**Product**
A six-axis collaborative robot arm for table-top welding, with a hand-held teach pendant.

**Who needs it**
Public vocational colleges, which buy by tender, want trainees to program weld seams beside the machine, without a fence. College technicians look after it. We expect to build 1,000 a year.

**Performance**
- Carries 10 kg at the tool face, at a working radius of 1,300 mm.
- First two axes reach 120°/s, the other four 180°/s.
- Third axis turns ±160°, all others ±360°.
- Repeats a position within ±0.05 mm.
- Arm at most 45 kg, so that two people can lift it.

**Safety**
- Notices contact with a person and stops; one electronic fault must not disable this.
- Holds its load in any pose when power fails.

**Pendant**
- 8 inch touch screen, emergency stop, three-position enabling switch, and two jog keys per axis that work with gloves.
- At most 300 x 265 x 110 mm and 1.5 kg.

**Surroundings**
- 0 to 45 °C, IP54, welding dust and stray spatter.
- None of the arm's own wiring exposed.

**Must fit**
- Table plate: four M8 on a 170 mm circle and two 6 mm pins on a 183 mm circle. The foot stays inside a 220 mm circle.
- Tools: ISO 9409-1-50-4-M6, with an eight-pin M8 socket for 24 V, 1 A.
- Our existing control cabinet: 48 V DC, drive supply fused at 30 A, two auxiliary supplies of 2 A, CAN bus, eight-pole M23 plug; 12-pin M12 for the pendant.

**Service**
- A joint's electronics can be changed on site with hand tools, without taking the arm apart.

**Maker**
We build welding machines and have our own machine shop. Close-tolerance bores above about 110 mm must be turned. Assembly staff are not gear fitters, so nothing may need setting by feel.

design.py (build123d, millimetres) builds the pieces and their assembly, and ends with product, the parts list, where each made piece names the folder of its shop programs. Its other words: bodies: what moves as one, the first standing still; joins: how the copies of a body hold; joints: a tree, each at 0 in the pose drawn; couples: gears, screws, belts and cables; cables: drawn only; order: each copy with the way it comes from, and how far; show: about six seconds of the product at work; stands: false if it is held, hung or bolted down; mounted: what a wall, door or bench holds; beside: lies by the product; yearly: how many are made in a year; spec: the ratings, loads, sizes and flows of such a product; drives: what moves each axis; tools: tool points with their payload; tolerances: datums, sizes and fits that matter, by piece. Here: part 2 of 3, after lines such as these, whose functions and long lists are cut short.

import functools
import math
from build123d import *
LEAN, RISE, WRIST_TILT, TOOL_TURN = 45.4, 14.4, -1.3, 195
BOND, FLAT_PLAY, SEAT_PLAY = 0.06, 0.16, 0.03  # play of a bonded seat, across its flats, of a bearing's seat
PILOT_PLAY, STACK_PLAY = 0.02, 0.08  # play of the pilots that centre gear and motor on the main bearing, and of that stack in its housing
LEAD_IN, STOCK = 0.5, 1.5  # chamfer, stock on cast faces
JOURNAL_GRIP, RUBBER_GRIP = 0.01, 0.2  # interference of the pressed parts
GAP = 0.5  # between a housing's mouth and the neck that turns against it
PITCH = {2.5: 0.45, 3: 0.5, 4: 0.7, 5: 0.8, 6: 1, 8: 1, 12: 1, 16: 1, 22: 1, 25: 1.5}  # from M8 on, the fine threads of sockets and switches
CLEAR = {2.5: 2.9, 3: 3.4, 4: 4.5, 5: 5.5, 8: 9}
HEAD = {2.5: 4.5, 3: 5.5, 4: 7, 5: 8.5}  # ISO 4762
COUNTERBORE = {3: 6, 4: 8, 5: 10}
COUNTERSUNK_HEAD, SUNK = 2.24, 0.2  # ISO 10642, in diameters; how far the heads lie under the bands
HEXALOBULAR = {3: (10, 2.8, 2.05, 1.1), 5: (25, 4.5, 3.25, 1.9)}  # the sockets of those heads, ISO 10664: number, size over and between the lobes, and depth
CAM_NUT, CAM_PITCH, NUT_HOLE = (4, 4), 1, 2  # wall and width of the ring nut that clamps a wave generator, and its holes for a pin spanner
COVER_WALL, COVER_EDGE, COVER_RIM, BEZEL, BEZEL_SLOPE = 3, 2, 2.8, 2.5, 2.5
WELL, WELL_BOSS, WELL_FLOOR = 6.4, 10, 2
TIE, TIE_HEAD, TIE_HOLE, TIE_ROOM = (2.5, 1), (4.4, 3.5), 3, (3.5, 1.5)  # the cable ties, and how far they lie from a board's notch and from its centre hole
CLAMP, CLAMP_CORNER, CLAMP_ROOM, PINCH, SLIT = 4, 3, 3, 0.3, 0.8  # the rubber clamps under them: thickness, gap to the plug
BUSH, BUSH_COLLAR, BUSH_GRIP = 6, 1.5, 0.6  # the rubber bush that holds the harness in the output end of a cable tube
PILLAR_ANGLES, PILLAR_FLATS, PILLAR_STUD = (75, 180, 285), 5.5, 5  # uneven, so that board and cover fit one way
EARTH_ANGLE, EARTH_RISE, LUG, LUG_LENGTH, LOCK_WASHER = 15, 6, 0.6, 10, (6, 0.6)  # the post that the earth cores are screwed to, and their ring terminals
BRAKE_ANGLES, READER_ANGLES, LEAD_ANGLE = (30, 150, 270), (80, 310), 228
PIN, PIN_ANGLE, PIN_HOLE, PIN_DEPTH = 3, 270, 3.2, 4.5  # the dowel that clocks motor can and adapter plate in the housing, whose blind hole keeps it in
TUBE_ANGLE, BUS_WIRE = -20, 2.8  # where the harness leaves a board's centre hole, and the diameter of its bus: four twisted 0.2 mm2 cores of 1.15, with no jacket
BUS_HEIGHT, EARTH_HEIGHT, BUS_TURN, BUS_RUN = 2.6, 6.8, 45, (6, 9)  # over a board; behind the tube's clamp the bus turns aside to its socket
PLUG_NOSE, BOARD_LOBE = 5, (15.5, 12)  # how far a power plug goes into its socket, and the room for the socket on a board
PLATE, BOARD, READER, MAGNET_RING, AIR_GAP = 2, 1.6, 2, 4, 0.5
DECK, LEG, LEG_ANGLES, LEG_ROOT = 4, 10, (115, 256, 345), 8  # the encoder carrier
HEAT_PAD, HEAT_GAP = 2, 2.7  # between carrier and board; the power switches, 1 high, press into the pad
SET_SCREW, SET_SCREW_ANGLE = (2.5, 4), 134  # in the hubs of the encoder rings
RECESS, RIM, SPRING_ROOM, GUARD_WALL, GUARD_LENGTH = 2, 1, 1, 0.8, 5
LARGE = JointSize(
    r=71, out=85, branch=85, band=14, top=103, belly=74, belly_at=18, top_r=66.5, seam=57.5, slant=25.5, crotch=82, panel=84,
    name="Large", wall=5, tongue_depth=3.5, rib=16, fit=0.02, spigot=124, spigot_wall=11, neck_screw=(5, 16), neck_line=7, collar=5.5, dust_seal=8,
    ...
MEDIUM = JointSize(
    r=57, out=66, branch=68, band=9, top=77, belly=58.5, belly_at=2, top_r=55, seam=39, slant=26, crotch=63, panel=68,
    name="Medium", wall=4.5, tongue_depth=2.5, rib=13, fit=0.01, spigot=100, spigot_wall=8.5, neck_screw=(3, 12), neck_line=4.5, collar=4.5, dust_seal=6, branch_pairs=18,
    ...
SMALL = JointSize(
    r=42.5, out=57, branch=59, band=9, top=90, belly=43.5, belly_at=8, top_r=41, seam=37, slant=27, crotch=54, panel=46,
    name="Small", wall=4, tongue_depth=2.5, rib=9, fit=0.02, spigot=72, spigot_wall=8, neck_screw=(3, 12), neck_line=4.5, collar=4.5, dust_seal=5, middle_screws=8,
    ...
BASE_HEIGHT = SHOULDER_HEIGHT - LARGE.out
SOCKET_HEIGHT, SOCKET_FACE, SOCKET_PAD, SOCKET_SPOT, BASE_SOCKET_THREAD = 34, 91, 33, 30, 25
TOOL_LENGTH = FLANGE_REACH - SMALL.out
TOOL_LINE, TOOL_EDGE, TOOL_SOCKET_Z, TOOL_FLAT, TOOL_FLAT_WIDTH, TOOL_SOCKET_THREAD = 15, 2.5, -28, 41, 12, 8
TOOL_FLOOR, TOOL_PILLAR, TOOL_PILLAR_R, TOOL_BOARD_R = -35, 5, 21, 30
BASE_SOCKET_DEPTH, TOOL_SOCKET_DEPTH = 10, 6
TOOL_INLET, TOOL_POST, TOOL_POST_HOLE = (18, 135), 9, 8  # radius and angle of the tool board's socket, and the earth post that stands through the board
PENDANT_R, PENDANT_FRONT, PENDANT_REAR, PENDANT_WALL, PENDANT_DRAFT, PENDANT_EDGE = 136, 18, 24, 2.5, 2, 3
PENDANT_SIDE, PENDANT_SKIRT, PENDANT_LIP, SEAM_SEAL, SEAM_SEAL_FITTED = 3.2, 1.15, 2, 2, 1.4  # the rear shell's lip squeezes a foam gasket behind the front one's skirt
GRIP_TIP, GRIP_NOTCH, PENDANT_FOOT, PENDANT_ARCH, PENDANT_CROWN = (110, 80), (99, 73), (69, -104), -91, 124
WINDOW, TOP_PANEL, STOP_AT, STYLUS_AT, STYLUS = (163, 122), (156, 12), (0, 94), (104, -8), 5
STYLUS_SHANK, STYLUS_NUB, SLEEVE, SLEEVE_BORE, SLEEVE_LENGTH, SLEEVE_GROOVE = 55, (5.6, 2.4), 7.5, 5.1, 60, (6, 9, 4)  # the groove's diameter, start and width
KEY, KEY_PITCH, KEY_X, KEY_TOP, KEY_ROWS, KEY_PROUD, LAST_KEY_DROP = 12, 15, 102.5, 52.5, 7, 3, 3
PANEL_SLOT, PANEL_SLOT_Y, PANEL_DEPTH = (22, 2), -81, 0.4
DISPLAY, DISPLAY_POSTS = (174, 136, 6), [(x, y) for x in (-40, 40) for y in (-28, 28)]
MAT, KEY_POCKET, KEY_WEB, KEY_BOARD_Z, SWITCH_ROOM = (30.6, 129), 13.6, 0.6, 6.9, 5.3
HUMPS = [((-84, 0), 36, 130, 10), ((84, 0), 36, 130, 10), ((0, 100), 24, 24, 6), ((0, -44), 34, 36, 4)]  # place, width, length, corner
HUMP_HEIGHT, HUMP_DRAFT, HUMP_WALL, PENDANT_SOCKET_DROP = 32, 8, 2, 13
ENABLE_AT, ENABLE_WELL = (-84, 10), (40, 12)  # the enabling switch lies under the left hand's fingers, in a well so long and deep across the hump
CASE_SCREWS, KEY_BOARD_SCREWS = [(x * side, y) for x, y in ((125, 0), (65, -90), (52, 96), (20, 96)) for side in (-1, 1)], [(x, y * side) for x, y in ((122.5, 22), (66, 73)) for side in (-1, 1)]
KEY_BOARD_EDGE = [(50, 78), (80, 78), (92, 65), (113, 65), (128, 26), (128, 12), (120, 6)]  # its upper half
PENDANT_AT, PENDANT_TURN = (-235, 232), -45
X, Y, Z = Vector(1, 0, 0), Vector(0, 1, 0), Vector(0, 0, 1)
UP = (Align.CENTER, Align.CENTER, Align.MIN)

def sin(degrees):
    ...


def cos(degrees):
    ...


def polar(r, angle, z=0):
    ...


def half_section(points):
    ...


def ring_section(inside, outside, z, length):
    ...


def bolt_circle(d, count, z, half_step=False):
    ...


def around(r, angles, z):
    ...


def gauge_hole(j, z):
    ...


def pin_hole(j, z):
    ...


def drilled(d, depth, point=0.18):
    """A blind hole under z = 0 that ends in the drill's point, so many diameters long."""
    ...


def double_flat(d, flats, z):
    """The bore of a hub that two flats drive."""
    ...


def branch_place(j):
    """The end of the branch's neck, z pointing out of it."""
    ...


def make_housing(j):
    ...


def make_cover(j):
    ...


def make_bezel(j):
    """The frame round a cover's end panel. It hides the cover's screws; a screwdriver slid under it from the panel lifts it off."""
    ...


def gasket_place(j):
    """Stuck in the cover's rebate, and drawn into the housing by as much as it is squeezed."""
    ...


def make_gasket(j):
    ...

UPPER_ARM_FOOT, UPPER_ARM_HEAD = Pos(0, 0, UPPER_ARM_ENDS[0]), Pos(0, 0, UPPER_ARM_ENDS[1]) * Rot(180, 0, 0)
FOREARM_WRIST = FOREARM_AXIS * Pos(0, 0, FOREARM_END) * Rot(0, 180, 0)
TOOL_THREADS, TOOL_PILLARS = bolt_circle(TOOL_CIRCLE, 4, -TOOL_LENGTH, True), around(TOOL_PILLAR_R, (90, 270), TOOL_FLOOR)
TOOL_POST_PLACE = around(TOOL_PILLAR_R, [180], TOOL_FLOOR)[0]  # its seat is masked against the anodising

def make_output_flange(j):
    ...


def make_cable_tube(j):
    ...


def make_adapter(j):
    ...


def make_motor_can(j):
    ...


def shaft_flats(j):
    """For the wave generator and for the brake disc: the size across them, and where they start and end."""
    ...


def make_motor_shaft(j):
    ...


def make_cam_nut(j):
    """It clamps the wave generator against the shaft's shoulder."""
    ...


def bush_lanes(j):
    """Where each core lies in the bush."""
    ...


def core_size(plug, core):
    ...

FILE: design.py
def make_cable_bush(j):
    """The cores are pushed into its holes through slits, and it is pushed into the cable tube, which squeezes it. So the twist of a joint ends at its output."""
    r, collar = (j.tube_bore + BUSH_GRIP) / 2, j.tube[0] / 2 + 0.5
    with BuildPart() as part:
        revolve(half_section([(0, -BUSH_COLLAR), (collar, -BUSH_COLLAR), (collar, 0), (r, 0), (r, BUSH, 0.8), (0, BUSH)]))
        for core, at in bush_lanes(j).items():
            with Locations(Pos(at) * Rot(0, 0, math.degrees(math.atan2(at.Y, at.X)))):
                Hole((core_size(j.tube_plug, core) - PINCH) / 2)
                Box(collar, SLIT, 3 * BUSH, align=(Align.MIN, Align.CENTER, Align.CENTER), mode=Mode.SUBTRACT)
    return part.part


def heat_boss_radii(j):
    return j.encoder / 2 + 2, j.deck_r - 1


def carrier_section(j):
    """A cup over the brake, with the seat of the cable tube's bearing in its deck, and a ring behind it of which the heat boss is left."""
    seat, (inside, outside), z_back, z_pad = (j.tube_bearing[1] + SEAT_PLAY) / 2, heat_boss_radii(j), j.z_deck + DECK, j.z_board - HEAT_GAP
    return [(carrier_bore(j) / 2, j.z_deck), (j.deck_r, j.z_deck), (j.deck_r, j.z_rim, LEAD_IN), (j.can / 2, j.z_rim), (j.can / 2, z_back), (outside, z_back), (outside, z_pad),
            (inside, z_pad), (inside, z_back), (seat, z_back, 0.3), (seat, j.z_deck + RIM), (carrier_bore(j) / 2, j.z_deck + RIM)]


def carrier_bore(j):
    return j.tube_bearing[1] - 2


@functools.cache
def carrier_outline(j):
    """The deck and its three legs, between which the leads rise to the drive board."""
    with BuildSketch() as sketch:
        Circle(j.deck_r - 0.5)
        for a in LEG_ANGLES:
            with Locations(polar(j.can / 2, a)):
                Rectangle(j.can - j.deck_r, LEG, rotation=a)
        fillet([v for v in sketch.vertices() if math.hypot(v.X, v.Y) < j.deck_r and v.Y], LEG_ROOT / 2)
    return sketch.sketch


def heat_boss_outline(j):
    inside, outside = heat_boss_radii(j)
    with BuildSketch() as sketch:
        Circle(outside)
        Circle(inside, mode=Mode.SUBTRACT)
        with Locations(polar(outside, LEAD_ANGLE)):
            Rectangle(2 * outside, j.heat_boss, rotation=LEAD_ANGLE, mode=Mode.INTERSECT)
    return sketch.sketch


def make_encoder_carrier(j):
    """It stands on the motor can, clear of board and cover. It holds both read heads, and leads the power stage's heat down its legs."""
    z_back, boss = j.z_deck + DECK, heat_boss_outline(j)
    with BuildPart() as part:
        revolve(half_section(carrier_section(j)))
        extrude(Pos(0, 0, j.z_rim) * carrier_outline(j), z_back - j.z_rim, mode=Mode.INTERSECT)
        extrude(Pos(0, 0, z_back) * boss, j.z_board - HEAT_GAP - z_back)
        with Locations(*around(j.pillar_r, LEG_ANGLES, j.z_carrier_screw)):
            Hole(CLEAR[3] / 2, j.carrier_screw)
            Cylinder(COUNTERBORE[3] / 2, DECK, align=UP, mode=Mode.SUBTRACT)
        with Locations(*around(j.reader_screw_r, READER_ANGLES, z_back)):
            Hole(CLEAR[2.5] / 2, DECK)
    return part.part


BOARD_HOLE, BOARD_CORNER = 3.2, 2


def clamp_lanes(plug, hand=-1):
    """Where the power plug's axis and each core cross a clamp, as y and height over the board. The bus lies on the side hand."""
    axis = hand * (abs(plug["plus"]) - plug["bus"]) / 2
    return {"plug": (axis, plug["height"]), "plus": (axis - plug["plus"], plug["height"]), "minus": (axis + plug["plus"], plug["height"]),
            "bus": (axis + hand * plug["bus"], BUS_HEIGHT), "earth": (axis + hand * plug["earth"], EARTH_HEIGHT)}


def arch(width, bottom, top, corner):
    """A face across x, with round upper corners."""
    face = Pos(0, (bottom + top) / 2) * Face.make_rect(width, top - bottom)
    return Plane.YZ * face.fillet_2d(corner, face.vertices().group_by(Axis.Y)[-1])


def make_cable_clamp(plug):
    """It stands on a board, with a tight hole for each core and a slit to it, and a cable tie draws it shut."""
    width, height = plug["clamp"]
    with BuildPart() as part:
        extrude(arch(width, 0, height, CLAMP_CORNER), CLAMP / 2, both=True)
        for core in plug["lay"]:
            with Locations(Plane.YZ * Pos(clamp_lanes(plug)[core])):
                Hole((core_size(plug, core) - PINCH) / 2)
                Box(SLIT, height, CLAMP, align=(Align.CENTER, Align.MIN if core == "earth" else Align.MAX, Align.CENTER), mode=Mode.SUBTRACT)
    return part.part


class Clamp:
    """Where one end of a section of the harness is clamped to a drive board, clear of its plugs. x runs along the cores toward them."""

    def __init__(self, plug, place, hand):
        self.plug, self.place, self.lanes, self.seat = plug, place, clamp_lanes(plug, hand), place * Rot(0, 0, 90 + 90 * hand)
        self.mouth = place * Pos(CLAMP / 2 + CLAMP_ROOM + plug["length"], self.lanes["plug"][0])

    def on(self, core, x):
        return (self.place * Pos(x, *self.lanes[core])).position

    def tie_holes(self):
        return [tuple((self.place * Pos(0, side * tie_span(self.plug) / 2)).position)[:2] for side in (-1, 1)]


def tie_span(plug):
    return plug["clamp"][0] - 2 * PINCH + TIE[1]


@functools.cache
def clamps(j):
    """On the board's top: as the harness comes from the branch, and from the cable tube."""
    z = j.z_board + BOARD
    return {"branch": Clamp(j.branch_plug, Pos(j.notch[0] - TIE_ROOM[0], j.lane, z) * Rot(0, 0, 180), -1),
            "tube": Clamp(j.tube_plug, around(j.tube_bore / 2 + TIE_ROOM[1], [TUBE_ANGLE], z)[0], j.hand)}


def tie_holes(j):
    return [at for clamp in clamps(j).values() for at in clamp.tie_holes()]


def bus_mouths(j):
    """Of the bus's two sockets, which lie flat on the board, with x pointing into them."""
    branch, tube = clamps(j).values()
    return {"branch": branch.place * Pos(j.branch_bus), "tube": tube.place * Pos(BUS_RUN[0], tube.lanes["bus"][0]) * Rot(0, 0, j.hand * BUS_TURN) * Pos(BUS_RUN[1], 0)}


def earth_corner(j):
    """Where the earth core, out of the cable tube and through its clamp, turns toward the post."""
    return clamps(j)["tube"].on("earth", CLAMP / 2 + 2.3 * j.tube_plug["wire"])


def lug_places(j):
    """On the earth post: the angled terminal of the core from the branch, and on it the straight one of the core from the tube."""
    post = polar(j.pillar_r, EARTH_ANGLE, j.z_earth)
    way = earth_corner(j) - post
    return Pos(post), Pos(post + Z * LUG) * Rot(0, 0, math.degrees(math.atan2(way.Y, way.X)))


def board_outline(j):
    """Round, with a notch for the harness from the branch and for the earth post. At the wrist it has a lobe under the tube's power socket."""
    with BuildSketch() as sketch:
        Circle(j.board_r)
        with Locations(Pos(0, 0, -j.z_board - BOARD) * clamps(j)["tube"].mouth):
            RectangleRounded(*BOARD_LOBE, BOARD_CORNER, align=(Align.MIN, Align.CENTER))
        with Locations(j.notch):
            Rectangle(j.board_r, j.board_r, align=(Align.MIN, Align.MIN), mode=Mode.SUBTRACT)
        fillet(sketch.vertices().sort_by_distance(j.notch)[0], BOARD_CORNER)
    return sketch.sketch


def make_drive_board(j):
    outline = board_outline(j)
    with BuildPart() as part:
        extrude(outline, BOARD)
        Hole(j.tube_bore / 2)
        with Locations(*around(j.pillar_r, PILLAR_ANGLES, 0)):
            Hole(BOARD_HOLE / 2)
        with Locations(*tie_holes(j)):
            Hole(TIE_HOLE / 2)
    return part.part


TOOL_LUG_PLACE = TOOL_POST_PLACE * Pos(0, 0, TOOL_POST) * Rot(0, 0, 180)


def make_tool_board():
    """The earth post stands clear through it."""
    with BuildPart() as part:
        Cylinder(TOOL_BOARD_R, BOARD, align=UP)
        with Locations(*TOOL_PILLARS):
            Hole(BOARD_HOLE / 2, 2 * TOOL_LENGTH)
        with Locations(TOOL_POST_PLACE):
            Hole(TOOL_POST_HOLE / 2, 2 * TOOL_LENGTH)
    return part.part


# ---------------------------------------------------------------- bought parts of a joint, all


def seal_groove(seal, z, way):
    """A face groove that squeezes an O-ring by a fifth."""
    bore, cord = seal
    return ring_section(bore - 0.35 * cord, bore + 2.35 * cord, z, way * 0.8 * cord)


def brim_faces(j):
    return (j.z_brim, 1), (j.z_adapter, -1)


def ring_faces(j):
    return (j.z_ring, 1), (j.z_race, -1)


def brim_bore(j):
    return j.brim_seal[0] / 2 - 1.5


def make_flexspline(j):
    """The gauged gear is ordered with a slim brim, which the main bearing's outer ring centres.
    The lead of its gauges runs under the seal in a potted channel, and comes out at the back of the brim."""
    bore, z_web, brim, r = j.teeth / 2 - 0.9, j.z_brim + 1.2, brim_bore(j), j.bore / 2 - RIM - PILOT_PLAY / 2
    with BuildPart() as part:
        revolve(half_section([(bore, j.z_ring + 1), (j.teeth / 2, j.z_ring + 1), (j.teeth / 2, j.z_race), (bore + 0.5, j.z_race + 1), (bore + 0.5, z_web), (brim, z_web), (brim, j.z_brim),
                              (r, j.z_brim, 0.3), (r, j.z_adapter), (brim, j.z_adapter), (brim, z_web + 0.6), (bore, z_web + 0.6)]))
        for z, way in brim_faces(j):
            revolve(seal_groove(j.brim_seal, z, way), mode=Mode.SUBTRACT)
        with Locations(*bolt_circle(j.gear_circle, j.screws, j.z_brim, True)):
            Hole(CLEAR[j.screw] / 2)
        with Locations(gauge_hole(j, j.z_adapter)):
            Hole(1.2, 2)
    return part.part


def make_rigid_ring(j):
    """A step at its back pilots in the main bearing's inner ring. Its ground outside centres the output flange, and is the dust seal's track."""
    inside, r, step = j.teeth / 2 + 0.1, (j.ring - SEAT_PLAY) / 2, j.race / 2 - RIM - PILOT_PLAY / 2
    with BuildPart() as part:
        revolve(half_section([(inside, j.z_ring), (r, j.z_ring, LEAD_IN), (r, j.z_race - RECESS - 0.2), (step, j.z_race - RECESS - 0.2), (step, j.z_race, 0.3), (inside, j.z_race)]))
        for z, way in ring_faces(j):
            revolve(seal_groove(j.ring_seal, z, way), mode=Mode.SUBTRACT)
        with Locations(*bolt_circle(j.ring_circle, j.screws, j.z_ring)):
            Hole(CLEAR[j.screw] / 2)
    return part.part


def puller_threads(j):
    return around(j.cam_seat / 2 + 2.5, (90, 270), j.z_cam)


def make_wave_generator(j):
    """An elliptical cam in its thin ball bearing. Its hub has a recess for the nut, and under the nut two M3 for a puller."""
    start, end, major = j.z_ring + 1.5, j.z_race - 1, j.teeth / 2 - 0.95
    with BuildPart() as part:
        with BuildSketch(Plane.XY.offset(start)):
            Ellipse(major, major * (1 - 2 / j.ratio))
        extrude(amount=end - start)
        revolve(ring_section(0, 0.75 * j.teeth, end, j.z_cam_shoulder - end))
        revolve(ring_section(0.78 * j.teeth, 0.88 * j.teeth, start, 1.5), mode=Mode.SUBTRACT)
        revolve(ring_section(0, j.cam_seat + 2 * CAM_NUT[0] + 1, start, j.z_cam - start), mode=Mode.SUBTRACT)
        extrude(double_flat(j.cam_seat, j.cam_flats + FLAT_PLAY, start), j.z_cam_shoulder - start, mode=Mode.SUBTRACT)
        with Locations(*puller_threads(j)):
            Hole(3 / 2)
    return part.part


def raceway(j, play):
    r, z, half = j.race / 2 + play, j.z_brim - 2.5 - j.roller / 2, j.roller / 2
    return [(r, z - half), (r + half, z), (r, z + half)]


def make_main_inner_ring(j):
    """The inner ring of the crossed roller bearing, with its rollers, and a rim that centres the gear's rigid ring."""
    inside, r, z_rim = j.teeth / 2 + 0.5, j.race / 2, j.z_race - RECESS
    with BuildPart() as part:
        revolve(half_section([(inside, j.z_race), (r - RIM, j.z_race), (r - RIM, z_rim, 0.3), (r, z_rim), *raceway(j, 0), (r, j.z_brim - 1), (inside, j.z_brim - 1)]))
        with Locations(*bolt_circle(j.ring_circle, j.screws, j.z_race)):
            Hole(j.screw / 2, 2.2 * j.screw)
    return part.part


def make_main_outer_ring(j):
    inside, r, rim = j.race / 2 + 0.03, (j.bore - STACK_PLAY) / 2, j.bore / 2 - RIM
    with BuildPart() as part:
        revolve(half_section([(inside, j.z_race + 1), *raceway(j, 0.03), (inside, j.z_brim), (rim, j.z_brim), (rim, j.z_brim + RECESS), (r, j.z_brim + RECESS, 0.3), (r, j.z_race + 1, LEAD_IN)]))
        with Locations(*bolt_circle(j.gear_circle, j.screws, j.z_brim, True)):
            Hole(CLEAR[j.screw] / 2)
    return part.part


def make_stator(j):
    inside, r, z, end = j.rotor / 2 + AIR_GAP, (j.stator - BOND) / 2, j.z_stack, j.z_stack + j.stack
    with BuildPart() as part:
        revolve(half_section([(inside, z), (inside + 1, z), (inside + 1, z - j.winding, 1.5), (r - 2.5, z - j.winding, 1.5), (r - 2.5, z), (r, z), (r, end), (r - 2.5, end),
                              (r - 2.5, end + j.winding, 1.5), (inside + 1, end + j.winding, 1.5), (inside + 1, end), (inside, end)]))
    return part.part


def make_rotor(j):
    with BuildPart() as part:
        revolve(ring_section(j.rotor_seat, j.rotor, j.z_stack, j.stack))
    return part.part


def bearing_split(sizes):
    return sizes[0] + min(3.8, 0.4 * (sizes[1] - sizes[0]))


def ball_track(sizes, play):
    r, z = bearing_split(sizes) / 2 + play, sizes[2] / 2
    return [(r, z - 1.2), (r - 0.6, z - 0.6), (r - 0.6, z + 0.6), (r, z + 1.2)]


def make_bearing_inner(sizes):
    bore, r, width = sizes[0] / 2, bearing_split(sizes) / 2, sizes[2]
    with BuildPart() as part:
        revolve(half_section([(bore, 0), (r, 0), *ball_track(sizes, 0), (r, width), (bore, width)]))
    return part.part


def make_bearing_outer(sizes):
    """The outer ring of a ball bearing, with its balls and seals."""
    inside, r, width = bearing_split(sizes) / 2 + 0.02, sizes[1] / 2, sizes[2]
    face = r - min(2, (sizes[1] - sizes[0]) / 6)
    with BuildPart() as part:
        revolve(half_section([(inside, 0.3), (face, 0.3), (face, 0), (r, 0, 0.3), (r, width, 0.3), (face, width), (face, width - 0.3), (inside, width - 0.3), *ball_track(sizes, 0.02)[::-1]]))
    return part.part


def make_wave_spring(j):
    """Drawn flat, and 0.2 higher than its room"""
    with BuildPart() as part:
        revolve(ring_section(j.bearing[1] - 4, j.bearing[1] - 0.6, 0, SPRING_ROOM + 0.2))
    return part.part


def make_lip_seal(sizes):
    r, outside, width = (sizes[0] - RUBBER_GRIP) / 2, (sizes[1] + RUBBER_GRIP) / 2, sizes[2]
    with BuildPart() as part:
        revolve(half_section([(r + 1.6, 0), (outside, 0), (outside, width), (outside - 1, width), (outside - 1, 1), (r + 2, 1), (r + 1, width - 1), (r, width - 1), (r, width - 1.8)]))
    return part.part


def make_o_ring(seal):
    with BuildPart() as part:
        Torus((seal[0] + seal[1]) / 2, seal[1] / 2)
    return part.part


def make_brake(j):
    """Magnet, springs, armature and friction plate."""
    outside, length, circle = j.brake
    with BuildPart() as part:
        revolve(ring_section(j.hub + 7, outside, j.z_brake, length))
        revolve(ring_section(j.hub, circle - 7, j.z_brake + length - 5.1, 2.2), mode=Mode.SUBTRACT)
        with Locations(*around(circle / 2, BRAKE_ANGLES, j.z_brake)):
            Hole(CLEAR[3] / 2)
    return part.part


def make_brake_disc(j):
    """The hub, which the motor's encoder ring keeps on its flats, and the disc that floats on it."""
    (_, start, end), z = shaft_flats(j)[1], j.z_brake + j.brake[1] - 5
    with BuildPart() as part:
        revolve(ring_section(j.flats - 2, j.hub + 5, start, end - start - 0.05))
        revolve(ring_section(j.flats - 2, j.brake[2] - 8, z, 2))
        extrude(double_flat(j.hub, j.flats + FLAT_PLAY, start), end - start, mode=Mode.SUBTRACT)
    return part.part


def set_screw_place(seat, z):
    """The top of the set screw in an encoder ring that stands on z."""
    return Rot(0, 0, SET_SCREW_ANGLE) * Pos(seat / 2 + SET_SCREW[1], 0, z + MAGNET_RING / 2) * Rot(0, 90, 0)


def make_magnet_ring(j, seat, nose=0):
    """On a hub with a set screw. The output's has a nose, which stops on the bearing's inner ring and so sets the air gap."""
    with BuildPart() as part:
        revolve(ring_section(seat + PILOT_PLAY, j.encoder, 0, MAGNET_RING))
        if nose:
            revolve(ring_section(seat + PILOT_PLAY, bearing_split(j.tube_bearing), -nose, nose))
        with Locations(set_screw_place(seat, 0)):
            Hole(SET_SCREW[0] / 2, (j.encoder - seat) / 2)
    return part.part


def make_reader(j, bore, hole, spigot=0):
    """The output's read head pilots on the bearing's outer ring, the motor's with a spigot in the carrier's bore."""
    with BuildPart() as part:
        with BuildSketch():
            Circle(j.encoder / 2 + 1)
            for a in READER_ANGLES:
                with Locations(polar(j.reader_screw_r - 3, a)):
                    SlotCenterToCenter(6, 6, rotation=a)
            Circle(bore / 2, mode=Mode.SUBTRACT)
        extrude(amount=READER)
        if spigot:
            revolve(ring_section(bore, carrier_bore(j) - BOND, READER, spigot))
        with Locations(*around(j.reader_screw_r, READER_ANGLES, 0)):
            Hole(hole / 2)
    return part.part


def make_heat_pad(j):
    outline = heat_boss_outline(j)
    with BuildPart() as part:
        extrude(outline, HEAT_PAD)
    return part.part


def make_cable_guard(j):
    r, bore = j.tube[0] / 2, (j.tube[0] + RUBBER_GRIP) / 2 - j.tube[1]
    with BuildPart() as part:
        revolve(half_section([(bore - GUARD_WALL, -GUARD_LENGTH), (bore, -GUARD_LENGTH), (bore, 0), (r, 0), (r, 1), (bore - GUARD_WALL, 1, 0.5)]))
    return part.part


def make_cable_tie(plug):
    """Through two holes of a board and over a clamp, into which it is drawn. Its head lies at the side."""
    (width, thick), (head, head_height), inside, top = TIE, TIE_HEAD, tie_span(plug) - TIE[1], plug["clamp"][1] - PINCH
    with BuildPart() as part:
        extrude(arch(inside + 2 * thick, -BOARD - thick, top + thick, CLAMP_CORNER + thick), width / 2, both=True)
        extrude(arch(inside, -BOARD, top, CLAMP_CORNER), width / 2, both=True, mode=Mode.SUBTRACT)
        with Locations((0, inside / 2 + PINCH, 0.5)):
            Box(head, head_height, head, align=(Align.CENTER, Align.MIN, Align.MIN))
    return part.part


LUG_BARREL, LUG_BEND = 3.6, 3.6


def make_earth_tie(j):
    """Round the earth post and the core that hangs beside it."""
    (width, thick), (head, head_height), post, core = TIE, TIE_HEAD, PILLAR_FLATS / 2 / cos(30), j.branch_plug["wire"] / 2
    length = post + LUG_BEND + LUG_BARREL / 2 + core
    with BuildPart() as part:
        with BuildSketch():
            with Locations((length / 2 - post, 0)):
                SlotOverall(length + 2 * thick, 2 * (post + thick))
                SlotOverall(length, 2 * post, mode=Mode.SUBTRACT)
        extrude(amount=width / 2, both=True)
        with Locations((length / 2 - post, -post - thick / 2)):
            Box(head, head_height, head, align=(Align.CENTER, Align.MAX, Align.CENTER))
    return part.part


def make_lug(angled=False):
    """A ring terminal for M3, with its barrel along x, or bent down."""
    barrel = Plane((LUG_BEND + LUG_BARREL / 2, 0, -LUG_LENGTH / 2), z_dir=-Z) if angled else Plane((LUG_LENGTH / 2, 0, LUG_BARREL / 2), z_dir=X)
    with BuildPart() as part:
        Cylinder(3, LUG, align=UP)
        Box(LUG_BEND + LUG if angled else LUG_LENGTH / 2 + 1, 2, LUG, align=(Align.MIN, Align.CENTER, Align.MIN))
        if angled:
            with Locations((LUG_BEND, 0, 0)):
                Box(LUG, 2, LUG_LENGTH / 2 + 1, align=(Align.MIN, Align.CENTER, Align.MAX))
        with Locations(barrel):
            Cylinder(LUG_BARREL / 2 + 0.1, LUG_LENGTH / 2, align=UP)
        Hole(BOARD_HOLE / 2)
    return part.part


def make_dowel(d, length):
    """m6."""
    r = (d + JOURNAL_GRIP) / 2
    with BuildPart() as part:
        revolve(half_section([(0, 0), (r, 0, d / 10), (r, length, d / 10), (0, length)]))
    return part.part


def make_pillar(length):
    """A hexagon spacer, M3, with a stud below and a thread above."""
    with BuildPart() as part:
        with BuildSketch():
            RegularPolygon(PILLAR_FLATS / 2, 6, major_radius=False, rotation=30)
        extrude(amount=length)
        with Locations((0, 0, length)):
            Hole(3 / 2, pillar_thread(length))
        with Locations((0, 0, -PILLAR_STUD)):
            Cylinder(3 / 2, PILLAR_STUD, align=UP)
    return part.part


def pillar_thread(length):
    return min(length - 0.5, 7)


def screw_shank(d, length, top=0):
    return [(0, -length), (d / 2, -length, 0.12 * d), (d / 2, top)]


def screw(section, key, z, depth):
    with BuildPart() as part:
        revolve(half_section(section))
        with BuildSketch(Plane.XY.offset(z)):
            RegularPolygon(key / 2, 6, major_radius=False)
        extrude(amount=-depth, mode=Mode.SUBTRACT)
    return part.part


@functools.cache
def make_cap_screw(d, length):
    return screw([*screw_shank(d, length), (HEAD[d] / 2, 0), (HEAD[d] / 2, d, d / 10), (0, d)], {2.5: 2, 3: 2.5, 4: 3, 5: 4}[d], d, 0.55 * d)


@functools.cache
def make_countersunk_screw(d, length):
    """A neck screw. Its hexalobular socket takes the torque that draws a neck shut."""
    head, (_, over, between, depth) = COUNTERSUNK_HEAD * d / 2, HEXALOBULAR[d]
    with BuildPart() as part:
        revolve(half_section([*screw_shank(d, length, d / 2 - head), (head, 0), (0, 0)]))
        with BuildSketch():
            Circle(over / 2)
            with PolarLocations(between / 2 + over / 6, 6):
                Circle(over / 6, mode=Mode.SUBTRACT)
        extrude(amount=-depth, mode=Mode.SUBTRACT)
    return part.part


@functools.cache
def make_button_screw(length):
    return screw([*screw_shank(3, length), (2.85, 0), (2.85, 0.25), (2.3, 1), (1.3, 1.65), (0, 1.65)], 2, 1.65, 1)


@functools.cache
def make_earth_screw():
    """M3 x 6. It stands on its captive, serrated lock washer, which is drawn pressed flat"""
    outside, thick = LOCK_WASHER
    with BuildPart() as part:
        Cylinder(outside / 2, thick, align=UP)
        with Locations((0, 0, thick)):
            add(make_button_screw(6))
    return part.part


@functools.cache
def make_set_screw(d, length):
    return screw([*screw_shank(d, length), (0, 0)], 1.3, 0, 1.5)


def make_base_socket():
    """Round power and bus socket, M23 with eight pins, on an M25 x 1.5 body. The thick ones are drive rail, return, earth and a spare; the thin ones CAN, logic and brakes."""
    r = BASE_SOCKET_THREAD / 2
    with BuildPart() as part:
        revolve(half_section([(0, -BASE_SOCKET_DEPTH), (r, -BASE_SOCKET_DEPTH), (r, 0), (14.5, 0), (14.5, 6), (12.5, 6), (12.5, 14), (14, 14), (14, 22), (11.5, 22), (11.5, 35, 1), (9.5, 35), (9.5, 25), (0, 25)]))
        with Locations((0, 0, 25)):
            with PolarLocations(5.5, 4):
                Cylinder(1, 7, align=UP)
            with PolarLocations(5.5, 4, 45):
                Cylinder(0.5, 7, align=UP)
    return part.part


def make_tool_socket():
    """M8 socket with eight pins."""
    r = TOOL_SOCKET_THREAD / 2
    with BuildPart() as part:
        revolve(half_section([(0, -TOOL_SOCKET_DEPTH), (r, -TOOL_SOCKET_DEPTH), (r, 0), (5.4, 0), (5.4, 2.5, 0.5), (r, 2.5), (r, 7, 0.4), (2.8, 7), (2.8, 3), (0, 3)]))
    return part.part


# ---------------------------------------------------------------- the pendant

PENDANT_CEILING, PENDANT_FLOOR = PENDANT_FRONT - PENDANT_WALL, PENDANT_WALL - PENDANT_REAR
KEYS = [*[(KEY_X + side * KEY_PITCH / 2, KEY_TOP - row * KEY_PITCH) for row in range(KEY_ROWS) for side in (-1, 1)], (KEY_X, KEY_TOP - KEY_ROWS * KEY_PITCH - LAST_KEY_DROP)]
KEY_CAPS = [((KEY_X, KEY_TOP), KEY_PITCH), *[(at, 0) for at in KEYS[2:]]]  # place and extra width: start and stop are the two ends of one rocker
STOP_THREAD, ENABLE_THREAD, PENDANT_SOCKET_THREAD, PANEL_PLAY = 22, 16, 12, 0.3


def mirrored(p):
    return -p[0], p[1]


def flipped(p):
    return p[0], -p[1]


def side_edges(corners, middles):
    return [Edge.make_three_point_arc(a, middle, b) if middle is not None else Edge.make_line(a, b) for a, middle, b in zip(corners, middles, [*corners[1:], corners[0]])]


@functools.cache
def pendant_outline(inset=0):
    """Two round grips, a lobe above the screen, and an arch between two feet below it."""
    right = [PENDANT_FOOT, flipped(GRIP_NOTCH), flipped(GRIP_TIP), GRIP_TIP, GRIP_NOTCH]
    corners = [Vector(p) for p in (*right, *map(mirrored, right[::-1]))]
    middles = [None, None, (PENDANT_R, 0), None, (0, PENDANT_CROWN), None, (-PENDANT_R, 0), None, None, (0, PENDANT_ARCH)]
    edges = side_edges(corners, middles)
    inward = [(Z.cross(before.tangent_at(1)), Z.cross(after.tangent_at(0))) for before, after in zip([edges[-1], *edges], edges)]
    corners = [corner + (a + b) * (inset / (1 + a.dot(b))) for corner, (a, b) in zip(corners, inward)]
    return Face(Wire(side_edges(corners, [middle and Vector(middle) + Z.cross(edge.tangent_at(0.5)) * inset for middle, edge in zip(middles, edges)])))


def drafted_outline(inset, z):
    return Solid.make_loft([pendant_outline(inset).outer_wire(), Pos(0, 0, z) * pendant_outline(inset + abs(z) * sin(PENDANT_DRAFT)).outer_wire()], True)


def shell_skin(z):
    """One half of the pendant, with a broken edge."""
    z_edge = z - math.copysign(PENDANT_EDGE, z)
    inset = abs(z_edge) * sin(PENDANT_DRAFT)
    rows = ((0, 0), (inset, z_edge), (inset + 0.3 * PENDANT_EDGE, (3 * z + z_edge) / 4), (inset + 0.8 * PENDANT_EDGE, z))
    return Solid.make_loft([Pos(0, 0, height) * pendant_outline(step).outer_wire() for step, height in rows], True)


def pad(width, length, z, height, corner, taper):
    """A drafted, rounded rectangle that stands on z, or hangs from it."""
    shrink = 2 * abs(height) * sin(taper)
    ends = [Face.make_rect(width - shrink * k, length - shrink * k, Plane.XY.offset(z + height * k)) for k in (0, 1)]
    return Solid.make_loft([end.fillet_2d(corner, end.vertices()).outer_wire() for end in ends], True)


def post(d, z, height):
    """A drafted round that is d across at z."""
    return Solid.make_cone(d / 2, d / 2 - abs(height) * sin(1), abs(height), Plane((0, 0, z), z_dir=(0, 0, height)))


@functools.cache
def pendant_front_skin():
    """The grips stand a little proud of the face, and the panels above and below the screen are sunk."""
    x, y = WINDOW[0] / 2 + 4, WINDOW[1] / 2 + 4
    face, (width, corner) = pendant_outline(PENDANT_EDGE + 2.5), TOP_PANEL
    upper = Pos(0, y + 4 + width / 2) * Face.make_rect(width, width)
    lower = Face(Wire.make_polygon([(4 - x, -y - 3), (x - 4, -y - 3), (x + 30, -y - 25), (0, -200), (-x - 30, -y - 25)]))
    with BuildPart() as part:
        add(shell_skin(PENDANT_FRONT))
        for side in (-1, 1):
            wedge = Face(Wire.make_polygon([(side * x, -y + 2), (side * 150, -y - 30), (side * 150, y + 30), (side * x, y - 2)]))
            extrude(Pos(0, 0, PENDANT_FRONT) * (pendant_outline(PENDANT_EDGE + 0.5) & wedge), 0.8, dir=Z)
        for panel in (upper.fillet_2d(corner, upper.vertices()), lower):
            extrude(Pos(0, 0, PENDANT_FRONT) * (face & panel), PANEL_DEPTH, dir=-Z, mode=Mode.SUBTRACT)
        add(Pos(0, PANEL_SLOT_Y) * pad(*PANEL_SLOT, PENDANT_FRONT, -2 * PANEL_DEPTH, 0.8, 5), mode=Mode.SUBTRACT)
        add(pad(WINDOW[0] + 4, WINDOW[1] + 4, PENDANT_FRONT + 1, -PENDANT_WALL - 1, 2, 35), mode=Mode.SUBTRACT)
        add([Pos(at) * pad(KEY + wider + 0.8, KEY + 0.8, PENDANT_FRONT + 1, -PENDANT_WALL - 1, 2, 1.5) for at, wider in KEY_CAPS], mode=Mode.SUBTRACT)
        with Locations((*STOP_AT, PENDANT_FRONT)):
            Hole((STOP_THREAD + PANEL_PLAY) / 2, PENDANT_WALL)
    return part.part

@functools.cache
def pendant_front_room():
    """The inside of the front shell, with a rebate for the gasket and the rear one's lip, and bosses for the screws."""
    with BuildPart() as part:
        add(drafted_outline(PENDANT_SIDE, PENDANT_CEILING))
        add(drafted_outline(PENDANT_SKIRT, PENDANT_LIP + SEAM_SEAL_FITTED))
        for places, d, z, pilot in ((CASE_SCREWS, 6.6, 0, 2.3), (KEY_BOARD_SCREWS, 5.2, KEY_BOARD_Z + BOARD, 1.7)):
            with Locations(*places):
                add(post(d, PENDANT_CEILING, z - PENDANT_CEILING), mode=Mode.SUBTRACT)
                add(post(pilot, z, PENDANT_CEILING - z - 0.2))
    return part.part


def make_pendant_front():
    with BuildPart() as part:
        add(pendant_front_skin())
        add(pendant_front_room(), mode=Mode.SUBTRACT)
    return part.part


ENABLE_Z = ENABLE_WELL[1] - HUMP_HEIGHT - PENDANT_REAR


def enable_well(wall):
    length, depth = ENABLE_WELL
    return Pos(ENABLE_AT) * pad(2 * HUMPS[0][1], length + 2 * wall, ENABLE_Z - depth - 1, depth + 1 + wall, 2, HUMP_DRAFT)


def socket_flank():
    """The socket's seat on the last hump, with z pointing out toward the arch, and the thickness of the wall there."""
    (x, y), _, length, _ = HUMPS[-1]
    out = -Vector(0, 1, sin(HUMP_DRAFT)).normalized()
    seat = Plane(origin=(x, y - length / 2 + PENDANT_SOCKET_DROP * sin(HUMP_DRAFT), -PENDANT_REAR - PENDANT_SOCKET_DROP), x_dir=X, z_dir=out)
    return seat.location, (HUMP_WALL + PENDANT_WALL * sin(HUMP_DRAFT)) * -out.Y


@functools.cache
def pendant_rear_skin():
    """With the handle that stands out behind the top lobe, two humps for the fingers, one under the stop button, and one from which the cable leaves level. It lies on these."""
    with BuildPart() as part:
        add(shell_skin(-PENDANT_REAR))
        with BuildSketch():
            Circle(PENDANT_R)
            Polygon((0, 0), (GRIP_NOTCH[0] - 8, GRIP_NOTCH[1] + 2), (GRIP_NOTCH[0] - 25, 120), (35, 140), (22, PENDANT_CROWN + 3),
                    (-22, PENDANT_CROWN + 3), (-35, 140), (25 - GRIP_NOTCH[0], 120), (8 - GRIP_NOTCH[0], GRIP_NOTCH[1] + 2), align=None, mode=Mode.INTERSECT)
        extrude(amount=-3)
        for at, width, length, corner in HUMPS:
            add(Pos(at) * pad(width, length, -PENDANT_REAR, -HUMP_HEIGHT, corner, HUMP_DRAFT))
        add(enable_well(0), mode=Mode.SUBTRACT)
        with Locations(*CASE_SCREWS):
            add(post(6.8, -PENDANT_REAR, PENDANT_REAR - PENDANT_WALL), mode=Mode.SUBTRACT)
        with Locations(*[(*at, 0) for at in CASE_SCREWS]):
            Hole(CLEAR[3] / 2, PENDANT_WALL)
        with Locations((*ENABLE_AT, ENABLE_Z)):
            Hole((ENABLE_THREAD + PANEL_PLAY) / 2, PENDANT_WALL)
    return part.part


@functools.cache
def pendant_rear_room():
    """The inside of the rear shell, round the wells of its screws."""
    with BuildPart() as part:
        add(drafted_outline(PENDANT_SIDE, PENDANT_FLOOR))
        for at, width, length, corner in HUMPS:
            add(Pos(at) * pad(width - 2 * HUMP_WALL, length - 2 * HUMP_WALL, PENDANT_FLOOR, -HUMP_HEIGHT, corner - HUMP_WALL, HUMP_DRAFT))
        add(enable_well(PENDANT_WALL), mode=Mode.SUBTRACT)
        with Locations(*CASE_SCREWS):
            add(post(10, PENDANT_FLOOR, -PENDANT_FLOOR), mode=Mode.SUBTRACT)
    return part.part


def lip_outline():
    return Face(pendant_outline(PENDANT_SKIRT + 0.2).outer_wire(), [pendant_outline(PENDANT_SIDE).outer_wire()])


def pendant_lip():
    return Solid.extrude(lip_outline(), Z * PENDANT_LIP)


def make_pendant_gasket():
    """Self-adhesive closed-cell EPDM foam, stuck in the front shell's rebate. It is drawn into the lip by as much as it is squeezed."""
    outline = lip_outline()
    with BuildPart() as part:
        extrude(outline, SEAM_SEAL, dir=Z)
    return part.part


def display_posts():
    """They end 0.3 behind the display, and take a push on it off its adhesive."""
    length = PENDANT_CEILING - DISPLAY[2] - 0.3 - PENDANT_FLOOR
    return [Pos(at) * post(8, PENDANT_FLOOR, length).cut(post(4.9, PENDANT_FLOOR + length, -length)) for at in DISPLAY_POSTS]


STYLUS_PLACE = Plane(origin=(STYLUS_AT[0], GRIP_TIP[1] - 0.5, STYLUS_AT[1]), z_dir=Y).location


def sleeve_ribs():
    """A saddle under the far end of the stylus's sleeve, and a stop behind it."""
    (x, z), y, thick = STYLUS_AT, STYLUS_PLACE.position.Y - SLEEVE_LENGTH, 1.6
    saddle = Pos(x, y + 6) * pad(SLEEVE, thick, PENDANT_FLOOR, z - 2.5 - PENDANT_FLOOR, 0.4, 0.7)
    return [saddle.cut(STYLUS_PLACE * Solid.make_cylinder((SLEEVE + BOND) / 2, SLEEVE_LENGTH, Plane.XY.offset(-SLEEVE_LENGTH))),
            Pos(x, y - thick / 2) * pad(SLEEVE, thick, PENDANT_FLOOR, z - PENDANT_FLOOR, 0.4, 0.7)]


def make_pendant_rear():
    with BuildPart() as part:
        add(pendant_rear_skin())
        add(pendant_rear_room(), mode=Mode.SUBTRACT)
        add([pendant_lip(), *display_posts(), *sleeve_ribs()])
        with Locations(STYLUS_PLACE):
            Hole((SLEEVE + 0.05) / 2, 12)
        with Locations(socket_flank()[0]):
            Hole((PENDANT_SOCKET_THREAD + PANEL_PLAY) / 2, 2 * PENDANT_WALL)
    return part.part


def make_stylus_sleeve():
    """Closed at its far end. It guides the stylus all along, and its groove catches the stylus's nubs."""
    groove, start, width = SLEEVE_GROOVE
    with BuildPart() as part:
        revolve(half_section([(0, -SLEEVE_LENGTH), (SLEEVE / 2, -SLEEVE_LENGTH), (SLEEVE / 2, 0), (SLEEVE_BORE / 2, 0, 0.3), (SLEEVE_BORE / 2, -1), (0, -1)]))
        add(drilled(SLEEVE_BORE, STYLUS_SHANK + 1), mode=Mode.SUBTRACT)
        revolve(ring_section(STYLUS, groove, -start, -width), mode=Mode.SUBTRACT)
    return part.part


def make_key_mat():
    """Thirteen keys and a rocker on one mat. Each hangs in a thin web, with a stem 0.2 over each switch."""
    z, z_web = KEY_BOARD_Z + BOARD, PENDANT_CEILING - KEY_WEB
    with BuildPart() as part:
        with BuildSketch(Plane.XY.offset(z)):
            with Locations((KEY_X, (KEY_TOP + KEYS[-1][1]) / 2)):
                Rectangle(*MAT)
            Circle(PENDANT_R - 4.5, mode=Mode.INTERSECT)
        extrude(amount=PENDANT_CEILING - z, taper=1)
        add([Pos(at) * pad(KEY + wider, KEY, PENDANT_CEILING, PENDANT_WALL + KEY_PROUD, 1.8, 2) for at, wider in KEY_CAPS])
        add([Pos(at) * pad(KEY_POCKET + wider, KEY_POCKET, z, z_web - z, 2.6, 0.5) for at, wider in KEY_CAPS], mode=Mode.SUBTRACT)
        with Locations(*KEYS):
            add(post(6, z_web, z + SWITCH_ROOM - z_web))
    return part.part


KEY_BOARD_OUTLINE = [*KEY_BOARD_EDGE, *map(flipped, KEY_BOARD_EDGE[::-1])]


def make_key_board():
    with BuildPart() as part:
        with BuildSketch():
            Polygon(*KEY_BOARD_OUTLINE[::-1], align=None)
        extrude(amount=BOARD)
        with Locations(*KEY_BOARD_SCREWS):
            Hole(CLEAR[2.5] / 2)
    return part.part


def make_display():
    with BuildPart() as part:
        Box(*DISPLAY, align=(Align.CENTER, Align.CENTER, Align.MAX))
    return part.part


def turned(section):
    with BuildPart() as part:
        revolve(half_section(section))
    return part.part


def panel_body(thread, depth, collar, height):
    """A switch or socket that a nut holds in a panel, whose face is z = 0."""
    return [(0, -depth), (thread / 2 - 1.5, -depth), (thread / 2 - 1.5, -12), (thread / 2, -12), (thread / 2, 0), (collar / 2, 0), (collar / 2, height, 1)]


def make_stop_body():
    return turned([*panel_body(STOP_THREAD, 30, 30, 9), (7, 9), (7, 2), (0, 2)])


def make_stop_button():
    return turned([(0, 6), (6.98, 6), (6.98, 13), (15, 13, 1.5), (15, 24, 2.5), (0, 25)])


def make_enabling_switch():
    return turned([*panel_body(ENABLE_THREAD, 20, 24, 9), (0, 10)])


def make_pendant_socket():
    return turned([*panel_body(PENDANT_SOCKET_THREAD, 15, 16, 3), (6, 3), (6, 12, 0.5), (4.2, 12), (4.2, 4), (0, 4)])


def make_panel_nut(thread):
    return turned([(thread / 2, 0), (thread / 2 + 3.5, 0), (thread / 2 + 3.5, -4, 0.5), (thread / 2, -4)])


def make_stylus():
    """Two nubs with a ramp each way hold it in its sleeve, and give way into a slot."""
    r, (across, width), z = STYLUS / 2 - 0.05, STYLUS_NUB, -SLEEVE_GROOVE[1] - 1
    nubs = Solid.revolve(half_section([(0, z - 2.2), (r, z - 2.2), (across / 2, z), (r, z + 1.4), (0, z + 1.4)]), 360, Axis.Z) & Solid.make_box(2 * across, width, 6, Plane((-across, -width / 2, z - 3)))
    with BuildPart() as part:
        revolve(half_section([(0, -STYLUS_SHANK), (1, -STYLUS_SHANK), (r, 8 - STYLUS_SHANK), (r, 0), (3.5, 0), (3.5, 8), (2.8, 9), (2.8, 10), (3.5, 11), (3.5, 14.5, 1), (0, 14.5)]))
        add(nubs)
        with Locations((0, 0, z - 1)):
            Box(2.2, 2 * STYLUS, 20, mode=Mode.SUBTRACT)
    return part.part


def make_tapping_screw(d, length):
    head = {2.2: 2.1, 2.9: 2.75}[d]
    return turned([(0, -length), (0.1 * d, -length), (d / 2, 0.8 * d - length), (d / 2, 0), (head, 0), (head, 0.48 * d), (0.65 * head, 0.83 * d), (0, 0.83 * d)])


# ---------------------------------------------------------------- the pose


def frame(origin, z, x):
    return Plane(origin=origin, z_dir=z, x_dir=x).location


def point(place, *local):
    return (place * Pos(*local)).position


def heading(place, way):
    return point(place, way) - place.position


FLIP = Rot(180, 0, 0)
ARM_WAY, FOREARM_WAY = Vector(sin(LEAN), 0, cos(LEAN)), Vector(-cos(RISE), 0, sin(RISE))
J5_WAY, J6_WAY = Vector(cos(WRIST_TILT), 0, -sin(WRIST_TILT)), Vector(sin(WRIST_TILT), 0, cos(WRIST_TILT))

J1_PLACE = frame((0, 0, BASE_HEIGHT), Z, -Y)
J2_NECK = J1_PLACE * branch_place(LARGE)
J2_PLACE = frame(J2_NECK.position, -Y, ARM_WAY)
UPPER_ARM_PLACE = J2_PLACE * branch_place(LARGE) * UPPER_ARM_FOOT.inverse()
J3_PLACE = UPPER_ARM_PLACE * UPPER_ARM_HEAD * branch_place(MEDIUM).inverse()
FOREARM_PLACE = frame(J3_PLACE.position, -Y, FOREARM_WAY)
J4_PLACE = FOREARM_PLACE * FOREARM_WRIST * branch_place(SMALL).inverse()
J5_PLACE = frame(J4_PLACE.position - Y * (SMALL.band + SMALL.branch) - J5_WAY * SMALL.out, J5_WAY, Y)
J6_PLACE = frame(J5_PLACE.position - J5_WAY * (SMALL.band + SMALL.branch) - J6_WAY * SMALL.out, J6_WAY, J5_WAY)
TOOL_PLACE = J6_PLACE * Rot(0, 0, TOOL_TURN)


class Drive:
    """One of the six joints: its size, where its housing and the neck on its output stand, and the bodies of each."""

    def __init__(self, name, size, place, neck_place, body, output_body, travel):
        self.name, self.size, self.place, self.neck, self.body, self.output_body, self.travel = name, size, place, neck_place, body, output_body, travel


ELBOW_BENT = 90 + LEAN - RISE
DRIVES = [
    Drive("J1 base", LARGE, J1_PLACE, Pos(0, 0, BASE_HEIGHT), "shoulder", "base", (-360, 360)),
    Drive("J2 shoulder", LARGE, J2_PLACE, J2_NECK, "upper arm", "shoulder", (-360 + LEAN, 360 + LEAN)),
    Drive("J3 elbow", MEDIUM, J3_PLACE, FOREARM_PLACE, "upper arm", "forearm", (-160 - ELBOW_BENT, 160 - ELBOW_BENT)),
    Drive("J4 wrist 1", SMALL, J4_PLACE, J5_PLACE * branch_place(SMALL), "forearm", "wrist 1", (-360, 360)),
    Drive("J5 wrist 2", SMALL, J5_PLACE, J6_PLACE * branch_place(SMALL), "wrist 1", "wrist 2", (-360, 360)),
    Drive("J6 tool", SMALL, J6_PLACE, TOOL_PLACE, "wrist 2", "tool", (-360, 360)),
]
J1, J2, J3, J4, J5, J6 = DRIVES
BASE_SOCKET_PLACE, TOOL_SOCKET_PLACE = Plane.YZ * Pos(0, SOCKET_HEIGHT, SOCKET_FACE), TOOL_PLACE * Plane.YZ.location * Pos(0, TOOL_SOCKET_Z, TOOL_FLAT)


PENDANT_PLACE = Pos(*PENDANT_AT, PENDANT_REAR + HUMP_HEIGHT) * Rot(0, 0, PENDANT_TURN)
STOP_PLACE = PENDANT_PLACE * Pos(*STOP_AT, PENDANT_FRONT - PANEL_DEPTH)
ENABLE_PLACE, PENDANT_SOCKET_PLACE = PENDANT_PLACE * Pos(*ENABLE_AT, ENABLE_Z) * FLIP, PENDANT_PLACE * socket_flank()[0]


def lift(z):
    return [Pos(0, 0, z)]


class Item:
    """One part of a joint: its shape, its places in the joint, what it turns with, and its entry among the pieces. What is on the tube turns with the output."""

    def __init__(self, shape, places, on, **entry):
        self.shape, self.places, self.on, self.entry = shape, places, on, entry


def female(d, places, depth, way=-1, pitch=None):
    return [{"male": False, "d": d, "pitch": pitch or PITCH[d], "from": list(p.position), "to": list(point(p, 0, 0, way * depth))} for p in places]


def male(d, length, start=0):
    return [{"male": True, "d": d, "pitch": PITCH[d], "from": [0, 0, -start], "to": [0, 0, -length]}]


def neck_screw_entry(d, length):
    return dict(bought=f"countersunk screw M{d} x {length}, class 12.9, with the head of ISO 10642 and a hexalobular socket T{HEXALOBULAR[d][0]}",
                material="alloy steel 42CrMo4", finish="blackened steel", threads=male(d, length, round((COUNTERSUNK_HEAD - 1) * d / 2, 2)))


def pillar_entry(length):
    return dict(bought=f"hexagon spacer M3 x {length:g}, male-female", material="stainless steel 303", finish="stainless steel",
                threads=male(3, PILLAR_STUD) + female(3, lift(length), pillar_thread(length)))


GREY, WHITE, MAGENTA = "#a9a9a9", "#f3f3f1", "#b0247c"
CABLE_TIE, RING_TERMINAL = {"bought": f"cable tie {TIE[0]} x 100", "material": "PA6", "finish": "white plastic"}, {"bought": "ring terminal M3", "material": "copper", "finish": "copper"}
EARTH_SCREW = {"bought": "button head screw M3 x 6 with a captive serrated lock washer", "material": "stainless steel 304", "finish": "stainless steel", "threads": male(3, 6 - LOCK_WASHER[1])}


@functools.cache
def parts(j):
    def made(role, shape, material, finish, places=lift(0), on="housing", **entry):
        return role, Item(functools.partial(shape, j), places, on, folder=f"{j.name} {role}".lower().replace(" ", "_"), material=material, finish=finish, **entry)

    def bought(role, shape, name=None, places=lift(0), on="housing", **entry):
        return role, Item(shape, places, on, **{"bought": name, **entry})

    def unit(role, shape, name, weight, on="housing", finish="steel", **entry):
        return bought(role, functools.partial(shape, j), name, on=on, material="steel", finish=finish, grams=j.grams[weight], **entry)

    def o_ring(role, seal, heights, on):
        return bought(role, lambda: make_o_ring(seal), f"ORING {seal[0]:g}x{seal[1]:g}", [Pos(0, 0, z) for z in heights], on, material="rubber NBR", finish="black rubber")

    def lip_seal(role, sizes, place, on, kind="rotary shaft seal"):
        return bought(role, lambda: make_lip_seal(sizes), "{} {} x {} x {}".format(kind, *sizes), [place], on, material="rubber NBR", finish="black rubber")

    def cap_screws(role, d, length, places, on="housing"):
        return bought(role, lambda: make_cap_screw(d, length), f"ISO4762 M{d}x{length}", places, on)

    def pillars(role, length, z, angles=PILLAR_ANGLES):
        return role, Item(lambda: make_pillar(length), around(j.pillar_r, angles, z), "housing", **pillar_entry(length))

    def ball_bearing(role, sizes, number, z, on):
        entry = dict(material="bearing steel 100Cr6", finish="steel")
        name = f"BEARING {number}" if "6800" <= number <= "6805" else "sealed ball bearing {}, {} x {} x {}".format(number, *sizes)
        return (bought(f"{role} inner ring", lambda: make_bearing_inner(sizes), name, lift(z), on, **entry),
                bought(f"{role} outer ring", lambda: make_bearing_outer(sizes), name, lift(z), **entry))

    def encoder_ring(role, seat, z, on, nose=0):
        thread = female(SET_SCREW[0], [set_screw_place(seat, 0) * Pos(0, 0, -SET_SCREW[1])], (j.encoder - seat) / 2, 1)
        return (bought(f"{role} ring", lambda: make_magnet_ring(j, seat, nose), f"magnet ring {j.encoder} on a hub of {seat} bore, for an absolute encoder", lift(z), on,
                       material="stainless steel 430", finish="dark grey plastic", threads=thread),
                bought(f"{role} set screw", lambda: make_set_screw(*SET_SCREW), "ISO4026 M{}x{}".format(*SET_SCREW), [set_screw_place(seat, z)], on))

    housing_colour, cover_colour = (WHITE, GREY) if j is SMALL else (GREY, WHITE)
    gear = f"strain wave reducer, hat type, size {j.gear}, ratio {j.ratio}, with a torque gauge bridge on its flexspline"
    main_bearing = f"crossed roller bearing {j.teeth + 1} x {j.bore} x {j.race_width}, sealed"
    brake = f"spring-applied holding brake 48 V, {j.brake_torque} N m"
    motor = f"frameless brushless motor {j.stator} x {j.stack}, 48 V {j.watts} W, {j.torque} N m at {j.amps} A, with a thermistor"
    sensor = dict(material="FR4", finish="green plastic")
    (angled_lug, straight_lug), pin_length = lug_places(j), j.can_flange + 7
    nut_thread = female(j.cam_seat, lift(j.z_cam), CAM_NUT[1], pitch=CAM_PITCH)
    return dict([
        made("housing", make_housing, "aluminium A356", f"{housing_colour} paint"),
        made("cover", make_cover, "ABS", f"{cover_colour} plastic"),
        made("bezel", make_bezel, "ABS", f"{cover_colour} plastic", lift(j.z_top - BEZEL)),
        made("gasket", make_gasket, "foam", f"{GREY} rubber", [gasket_place(j)]),
        made("motor can", make_motor_can, "aluminium 6061-T6", "aluminium"),
        made("adapter plate", make_adapter, "aluminium 6061-T6", "aluminium"),
        made("motor shaft", make_motor_shaft, "alloy steel 42CrMo4", "steel", on="rotor", threads=[thread | {"male": True} for thread in nut_thread]),
        made("cam nut", make_cam_nut, "alloy steel 42CrMo4", "steel", on="rotor", threads=nut_thread),
        made("output flange", make_output_flange, "aluminium 7075-T6", "aluminium", on="output"),
        made("cable tube", make_cable_tube, "stainless steel 304", "stainless steel", on="output"),
        made("cable bush", make_cable_bush, "rubber EPDM", "black rubber", [Pos(0, 0, -j.spigot_length) * Rot(0, 0, TUBE_ANGLE)], "tube"),
        made("encoder carrier", make_encoder_carrier, "aluminium 6061-T6", "aluminium"),
        made("drive board", make_drive_board, "FR4", "green", lift(j.z_board)),
        unit("flexspline", make_flexspline, gear, "flexspline"),
        unit("rigid ring", make_rigid_ring, gear, "ring", "output"),
        unit("wave generator", make_wave_generator, gear, "cam", "rotor", threads=female(3, puller_threads(j), j.z_cam_shoulder - j.z_cam, 1)),
        unit("main bearing inner ring", make_main_inner_ring, main_bearing, "inner", "output", threads=female(j.screw, bolt_circle(j.ring_circle, j.screws, j.z_race), 2.2 * j.screw, 1)),
        unit("main bearing outer ring", make_main_outer_ring, main_bearing, "outer"),
        unit("stator", make_stator, motor, "stator", finish="copper"),
        unit("rotor", make_rotor, motor, "rotor", "rotor", finish="blackened steel"),
        unit("brake", make_brake, brake, "brake", finish="blackened steel"),
        unit("brake disc", make_brake_disc, brake, "disc", "rotor"),
        *ball_bearing("front bearing", j.front_bearing, j.front_bearing_name, j.z_front_bearing, "rotor"),
        *ball_bearing("rear bearing", j.bearing, j.bearing_name, j.z_rear_bearing, "rotor"),
        *ball_bearing("tube bearing", j.tube_bearing, j.tube_bearing_name, j.z_deck + RIM, "tube"),
        bought("wave spring", lambda: make_wave_spring(j), f"wave spring washer for a {j.bearing[1]} bearing seat", lift(j.z_rear_bearing + j.bearing[2]), material="spring steel", finish="blackened steel", flexible=True),
        lip_seal("shaft seal", j.seal, Pos(0, 0, j.z_seal + j.seal[2]) * FLIP, "housing"),
        lip_seal("nose seal", j.nose_seal, Pos(0, 0, j.z_ring - j.nose_seal[2]), "output"),
        o_ring("brim seal", j.brim_seal, [z + way * 0.4 * j.brim_seal[1] for z, way in brim_faces(j)], "housing"),
        o_ring("ring seal", j.ring_seal, [z + way * 0.4 * j.ring_seal[1] for z, way in ring_faces(j)], "output"),
        lip_seal("dust seal", (j.ring, j.bore, j.dust_seal), Pos(0, 0, j.collar + GAP + j.dust_seal) * FLIP, "housing", "springless, greased dust lip seal"),
        bought("cable guard", lambda: make_cable_guard(j), f"rubber cable grommet for a {j.tube_bore:g} bore", lift(j.z_tube_end), "output", material="rubber NBR", finish="black rubber"),
        *encoder_ring("motor encoder", j.tail, j.z_motor_ring, "rotor"),
        *encoder_ring("output encoder", j.tube[0], j.z_output_ring, "tube", j.z_output_ring - j.z_deck - RIM - j.tube_bearing[2]),
        bought("motor encoder reader", lambda: make_reader(j, carrier_bore(j) - 2, 2.5, RIM - 0.3), "absolute encoder read head, 17 bit, with a thermistor input, 3.3 V", lift(j.z_deck - READER),
               threads=female(2.5, around(j.reader_screw_r, READER_ANGLES, READER), READER), **sensor),
        bought("output encoder reader", lambda: make_reader(j, j.tube_bearing[1] + PILOT_PLAY, CLEAR[2.5]), "absolute encoder read head, 19 bit, with a turn counter that needs no supply, 3.3 V", lift(j.z_deck + DECK), **sensor),
        bought("heat pad", lambda: make_heat_pad(j), f"self-adhesive thermal gap pad, {HEAT_PAD} thick, 5 W/mK", lift(j.z_board - HEAT_GAP), material="silicone", finish="blue rubber"),
        bought("can dowel", lambda: make_dowel(PIN, pin_length), f"ISO2338 {PIN}x{pin_length}", [pin_hole(j, j.z_can + (j.can_flange - pin_length) / 2)]),
        pillars("board pillar", j.board_pillar, j.z_rim),
        pillars("cover pillar", j.cover_pillar, j.z_board + BOARD),
        pillars("earth post", j.z_earth - j.z_rim, j.z_rim, [EARTH_ANGLE]),
        bought("angled earth lug", lambda: make_lug(True), "angled ring terminal M3", [angled_lug], material="copper", finish="copper"),
        bought("earth lug", make_lug, places=[straight_lug], **RING_TERMINAL),
        bought("earth screw", make_earth_screw, places=[straight_lug * Pos(0, 0, LUG)], **EARTH_SCREW),
        bought("earth tie", lambda: make_earth_tie(j), places=[angled_lug * Pos(0, 0, -LUG_LENGTH - 3)], **CABLE_TIE),
        cap_screws("gear screw", j.screw, j.gear_screw, [p * FLIP for p in bolt_circle(j.gear_circle, j.screws, j.z_race + 1, True)]),
        cap_screws("ring screw", j.screw, j.ring_screw, [p * FLIP for p in bolt_circle(j.ring_circle, j.screws, j.z_ring_screw)], "output"),
        cap_screws("brake screw", 3, j.brake_screw, around(j.brake[2] / 2, BRAKE_ANGLES, j.z_brake + j.brake[1])),
        cap_screws("carrier screw", 3, j.carrier_screw, around(j.pillar_r, LEG_ANGLES, j.z_carrier_screw)),
        cap_screws("reader screw", 2.5, 2 * READER + DECK, around(j.reader_screw_r, READER_ANGLES, j.z_deck + DECK + READER)),
        bought("cover screw", lambda: make_button_screw(6), "button head sealing screw M3 x 6, with an O-ring under its head", around(j.pillar_r, PILLAR_ANGLES, j.z_well + WELL_FLOOR),
               material="stainless steel 304", finish="stainless steel", threads=male(3, 6)),
    ])


def fitted(j, role):
    """Every copy of one part in the joints of one size."""
    part = parts(j)[role]
    shape = part.shape()
    return [(drive.neck if part.on == "output" else drive.place) * place * shape for drive in DRIVES if drive.size is j and (drive, role) != (J6, "cover") for place in part.places]


def copies(drive, role):
    if (drive, role) == (J6, "cover"):
        return ["Keypad cover-1"]
    count, before = len(parts(drive.size)[role].places), [d.size for d in DRIVES[: DRIVES.index(drive)]].count(drive.size)
    return [f"{drive.size.name} {role}-{before * count + k + 1}" for k in range(count)]


def copy(drive, role):
    return copies(drive, role)[0]


CLAMPS = [(drive, clamp) for drive in DRIVES for clamp in clamps(drive.size).values()]


def at_clamps(plug, make):
    shape = make(plug)
    return [drive.place * clamp.seat * shape for drive, clamp in CLAMPS if clamp.plug is plug]


def clamp_copies(drive, role):
    names = [clamp.plug["clamp_name"] for _, clamp in CLAMPS]
    return [f"{name} {role}-{names[: k + 1].count(name)}" for k, name in enumerate(names) if CLAMPS[k][0] is drive]
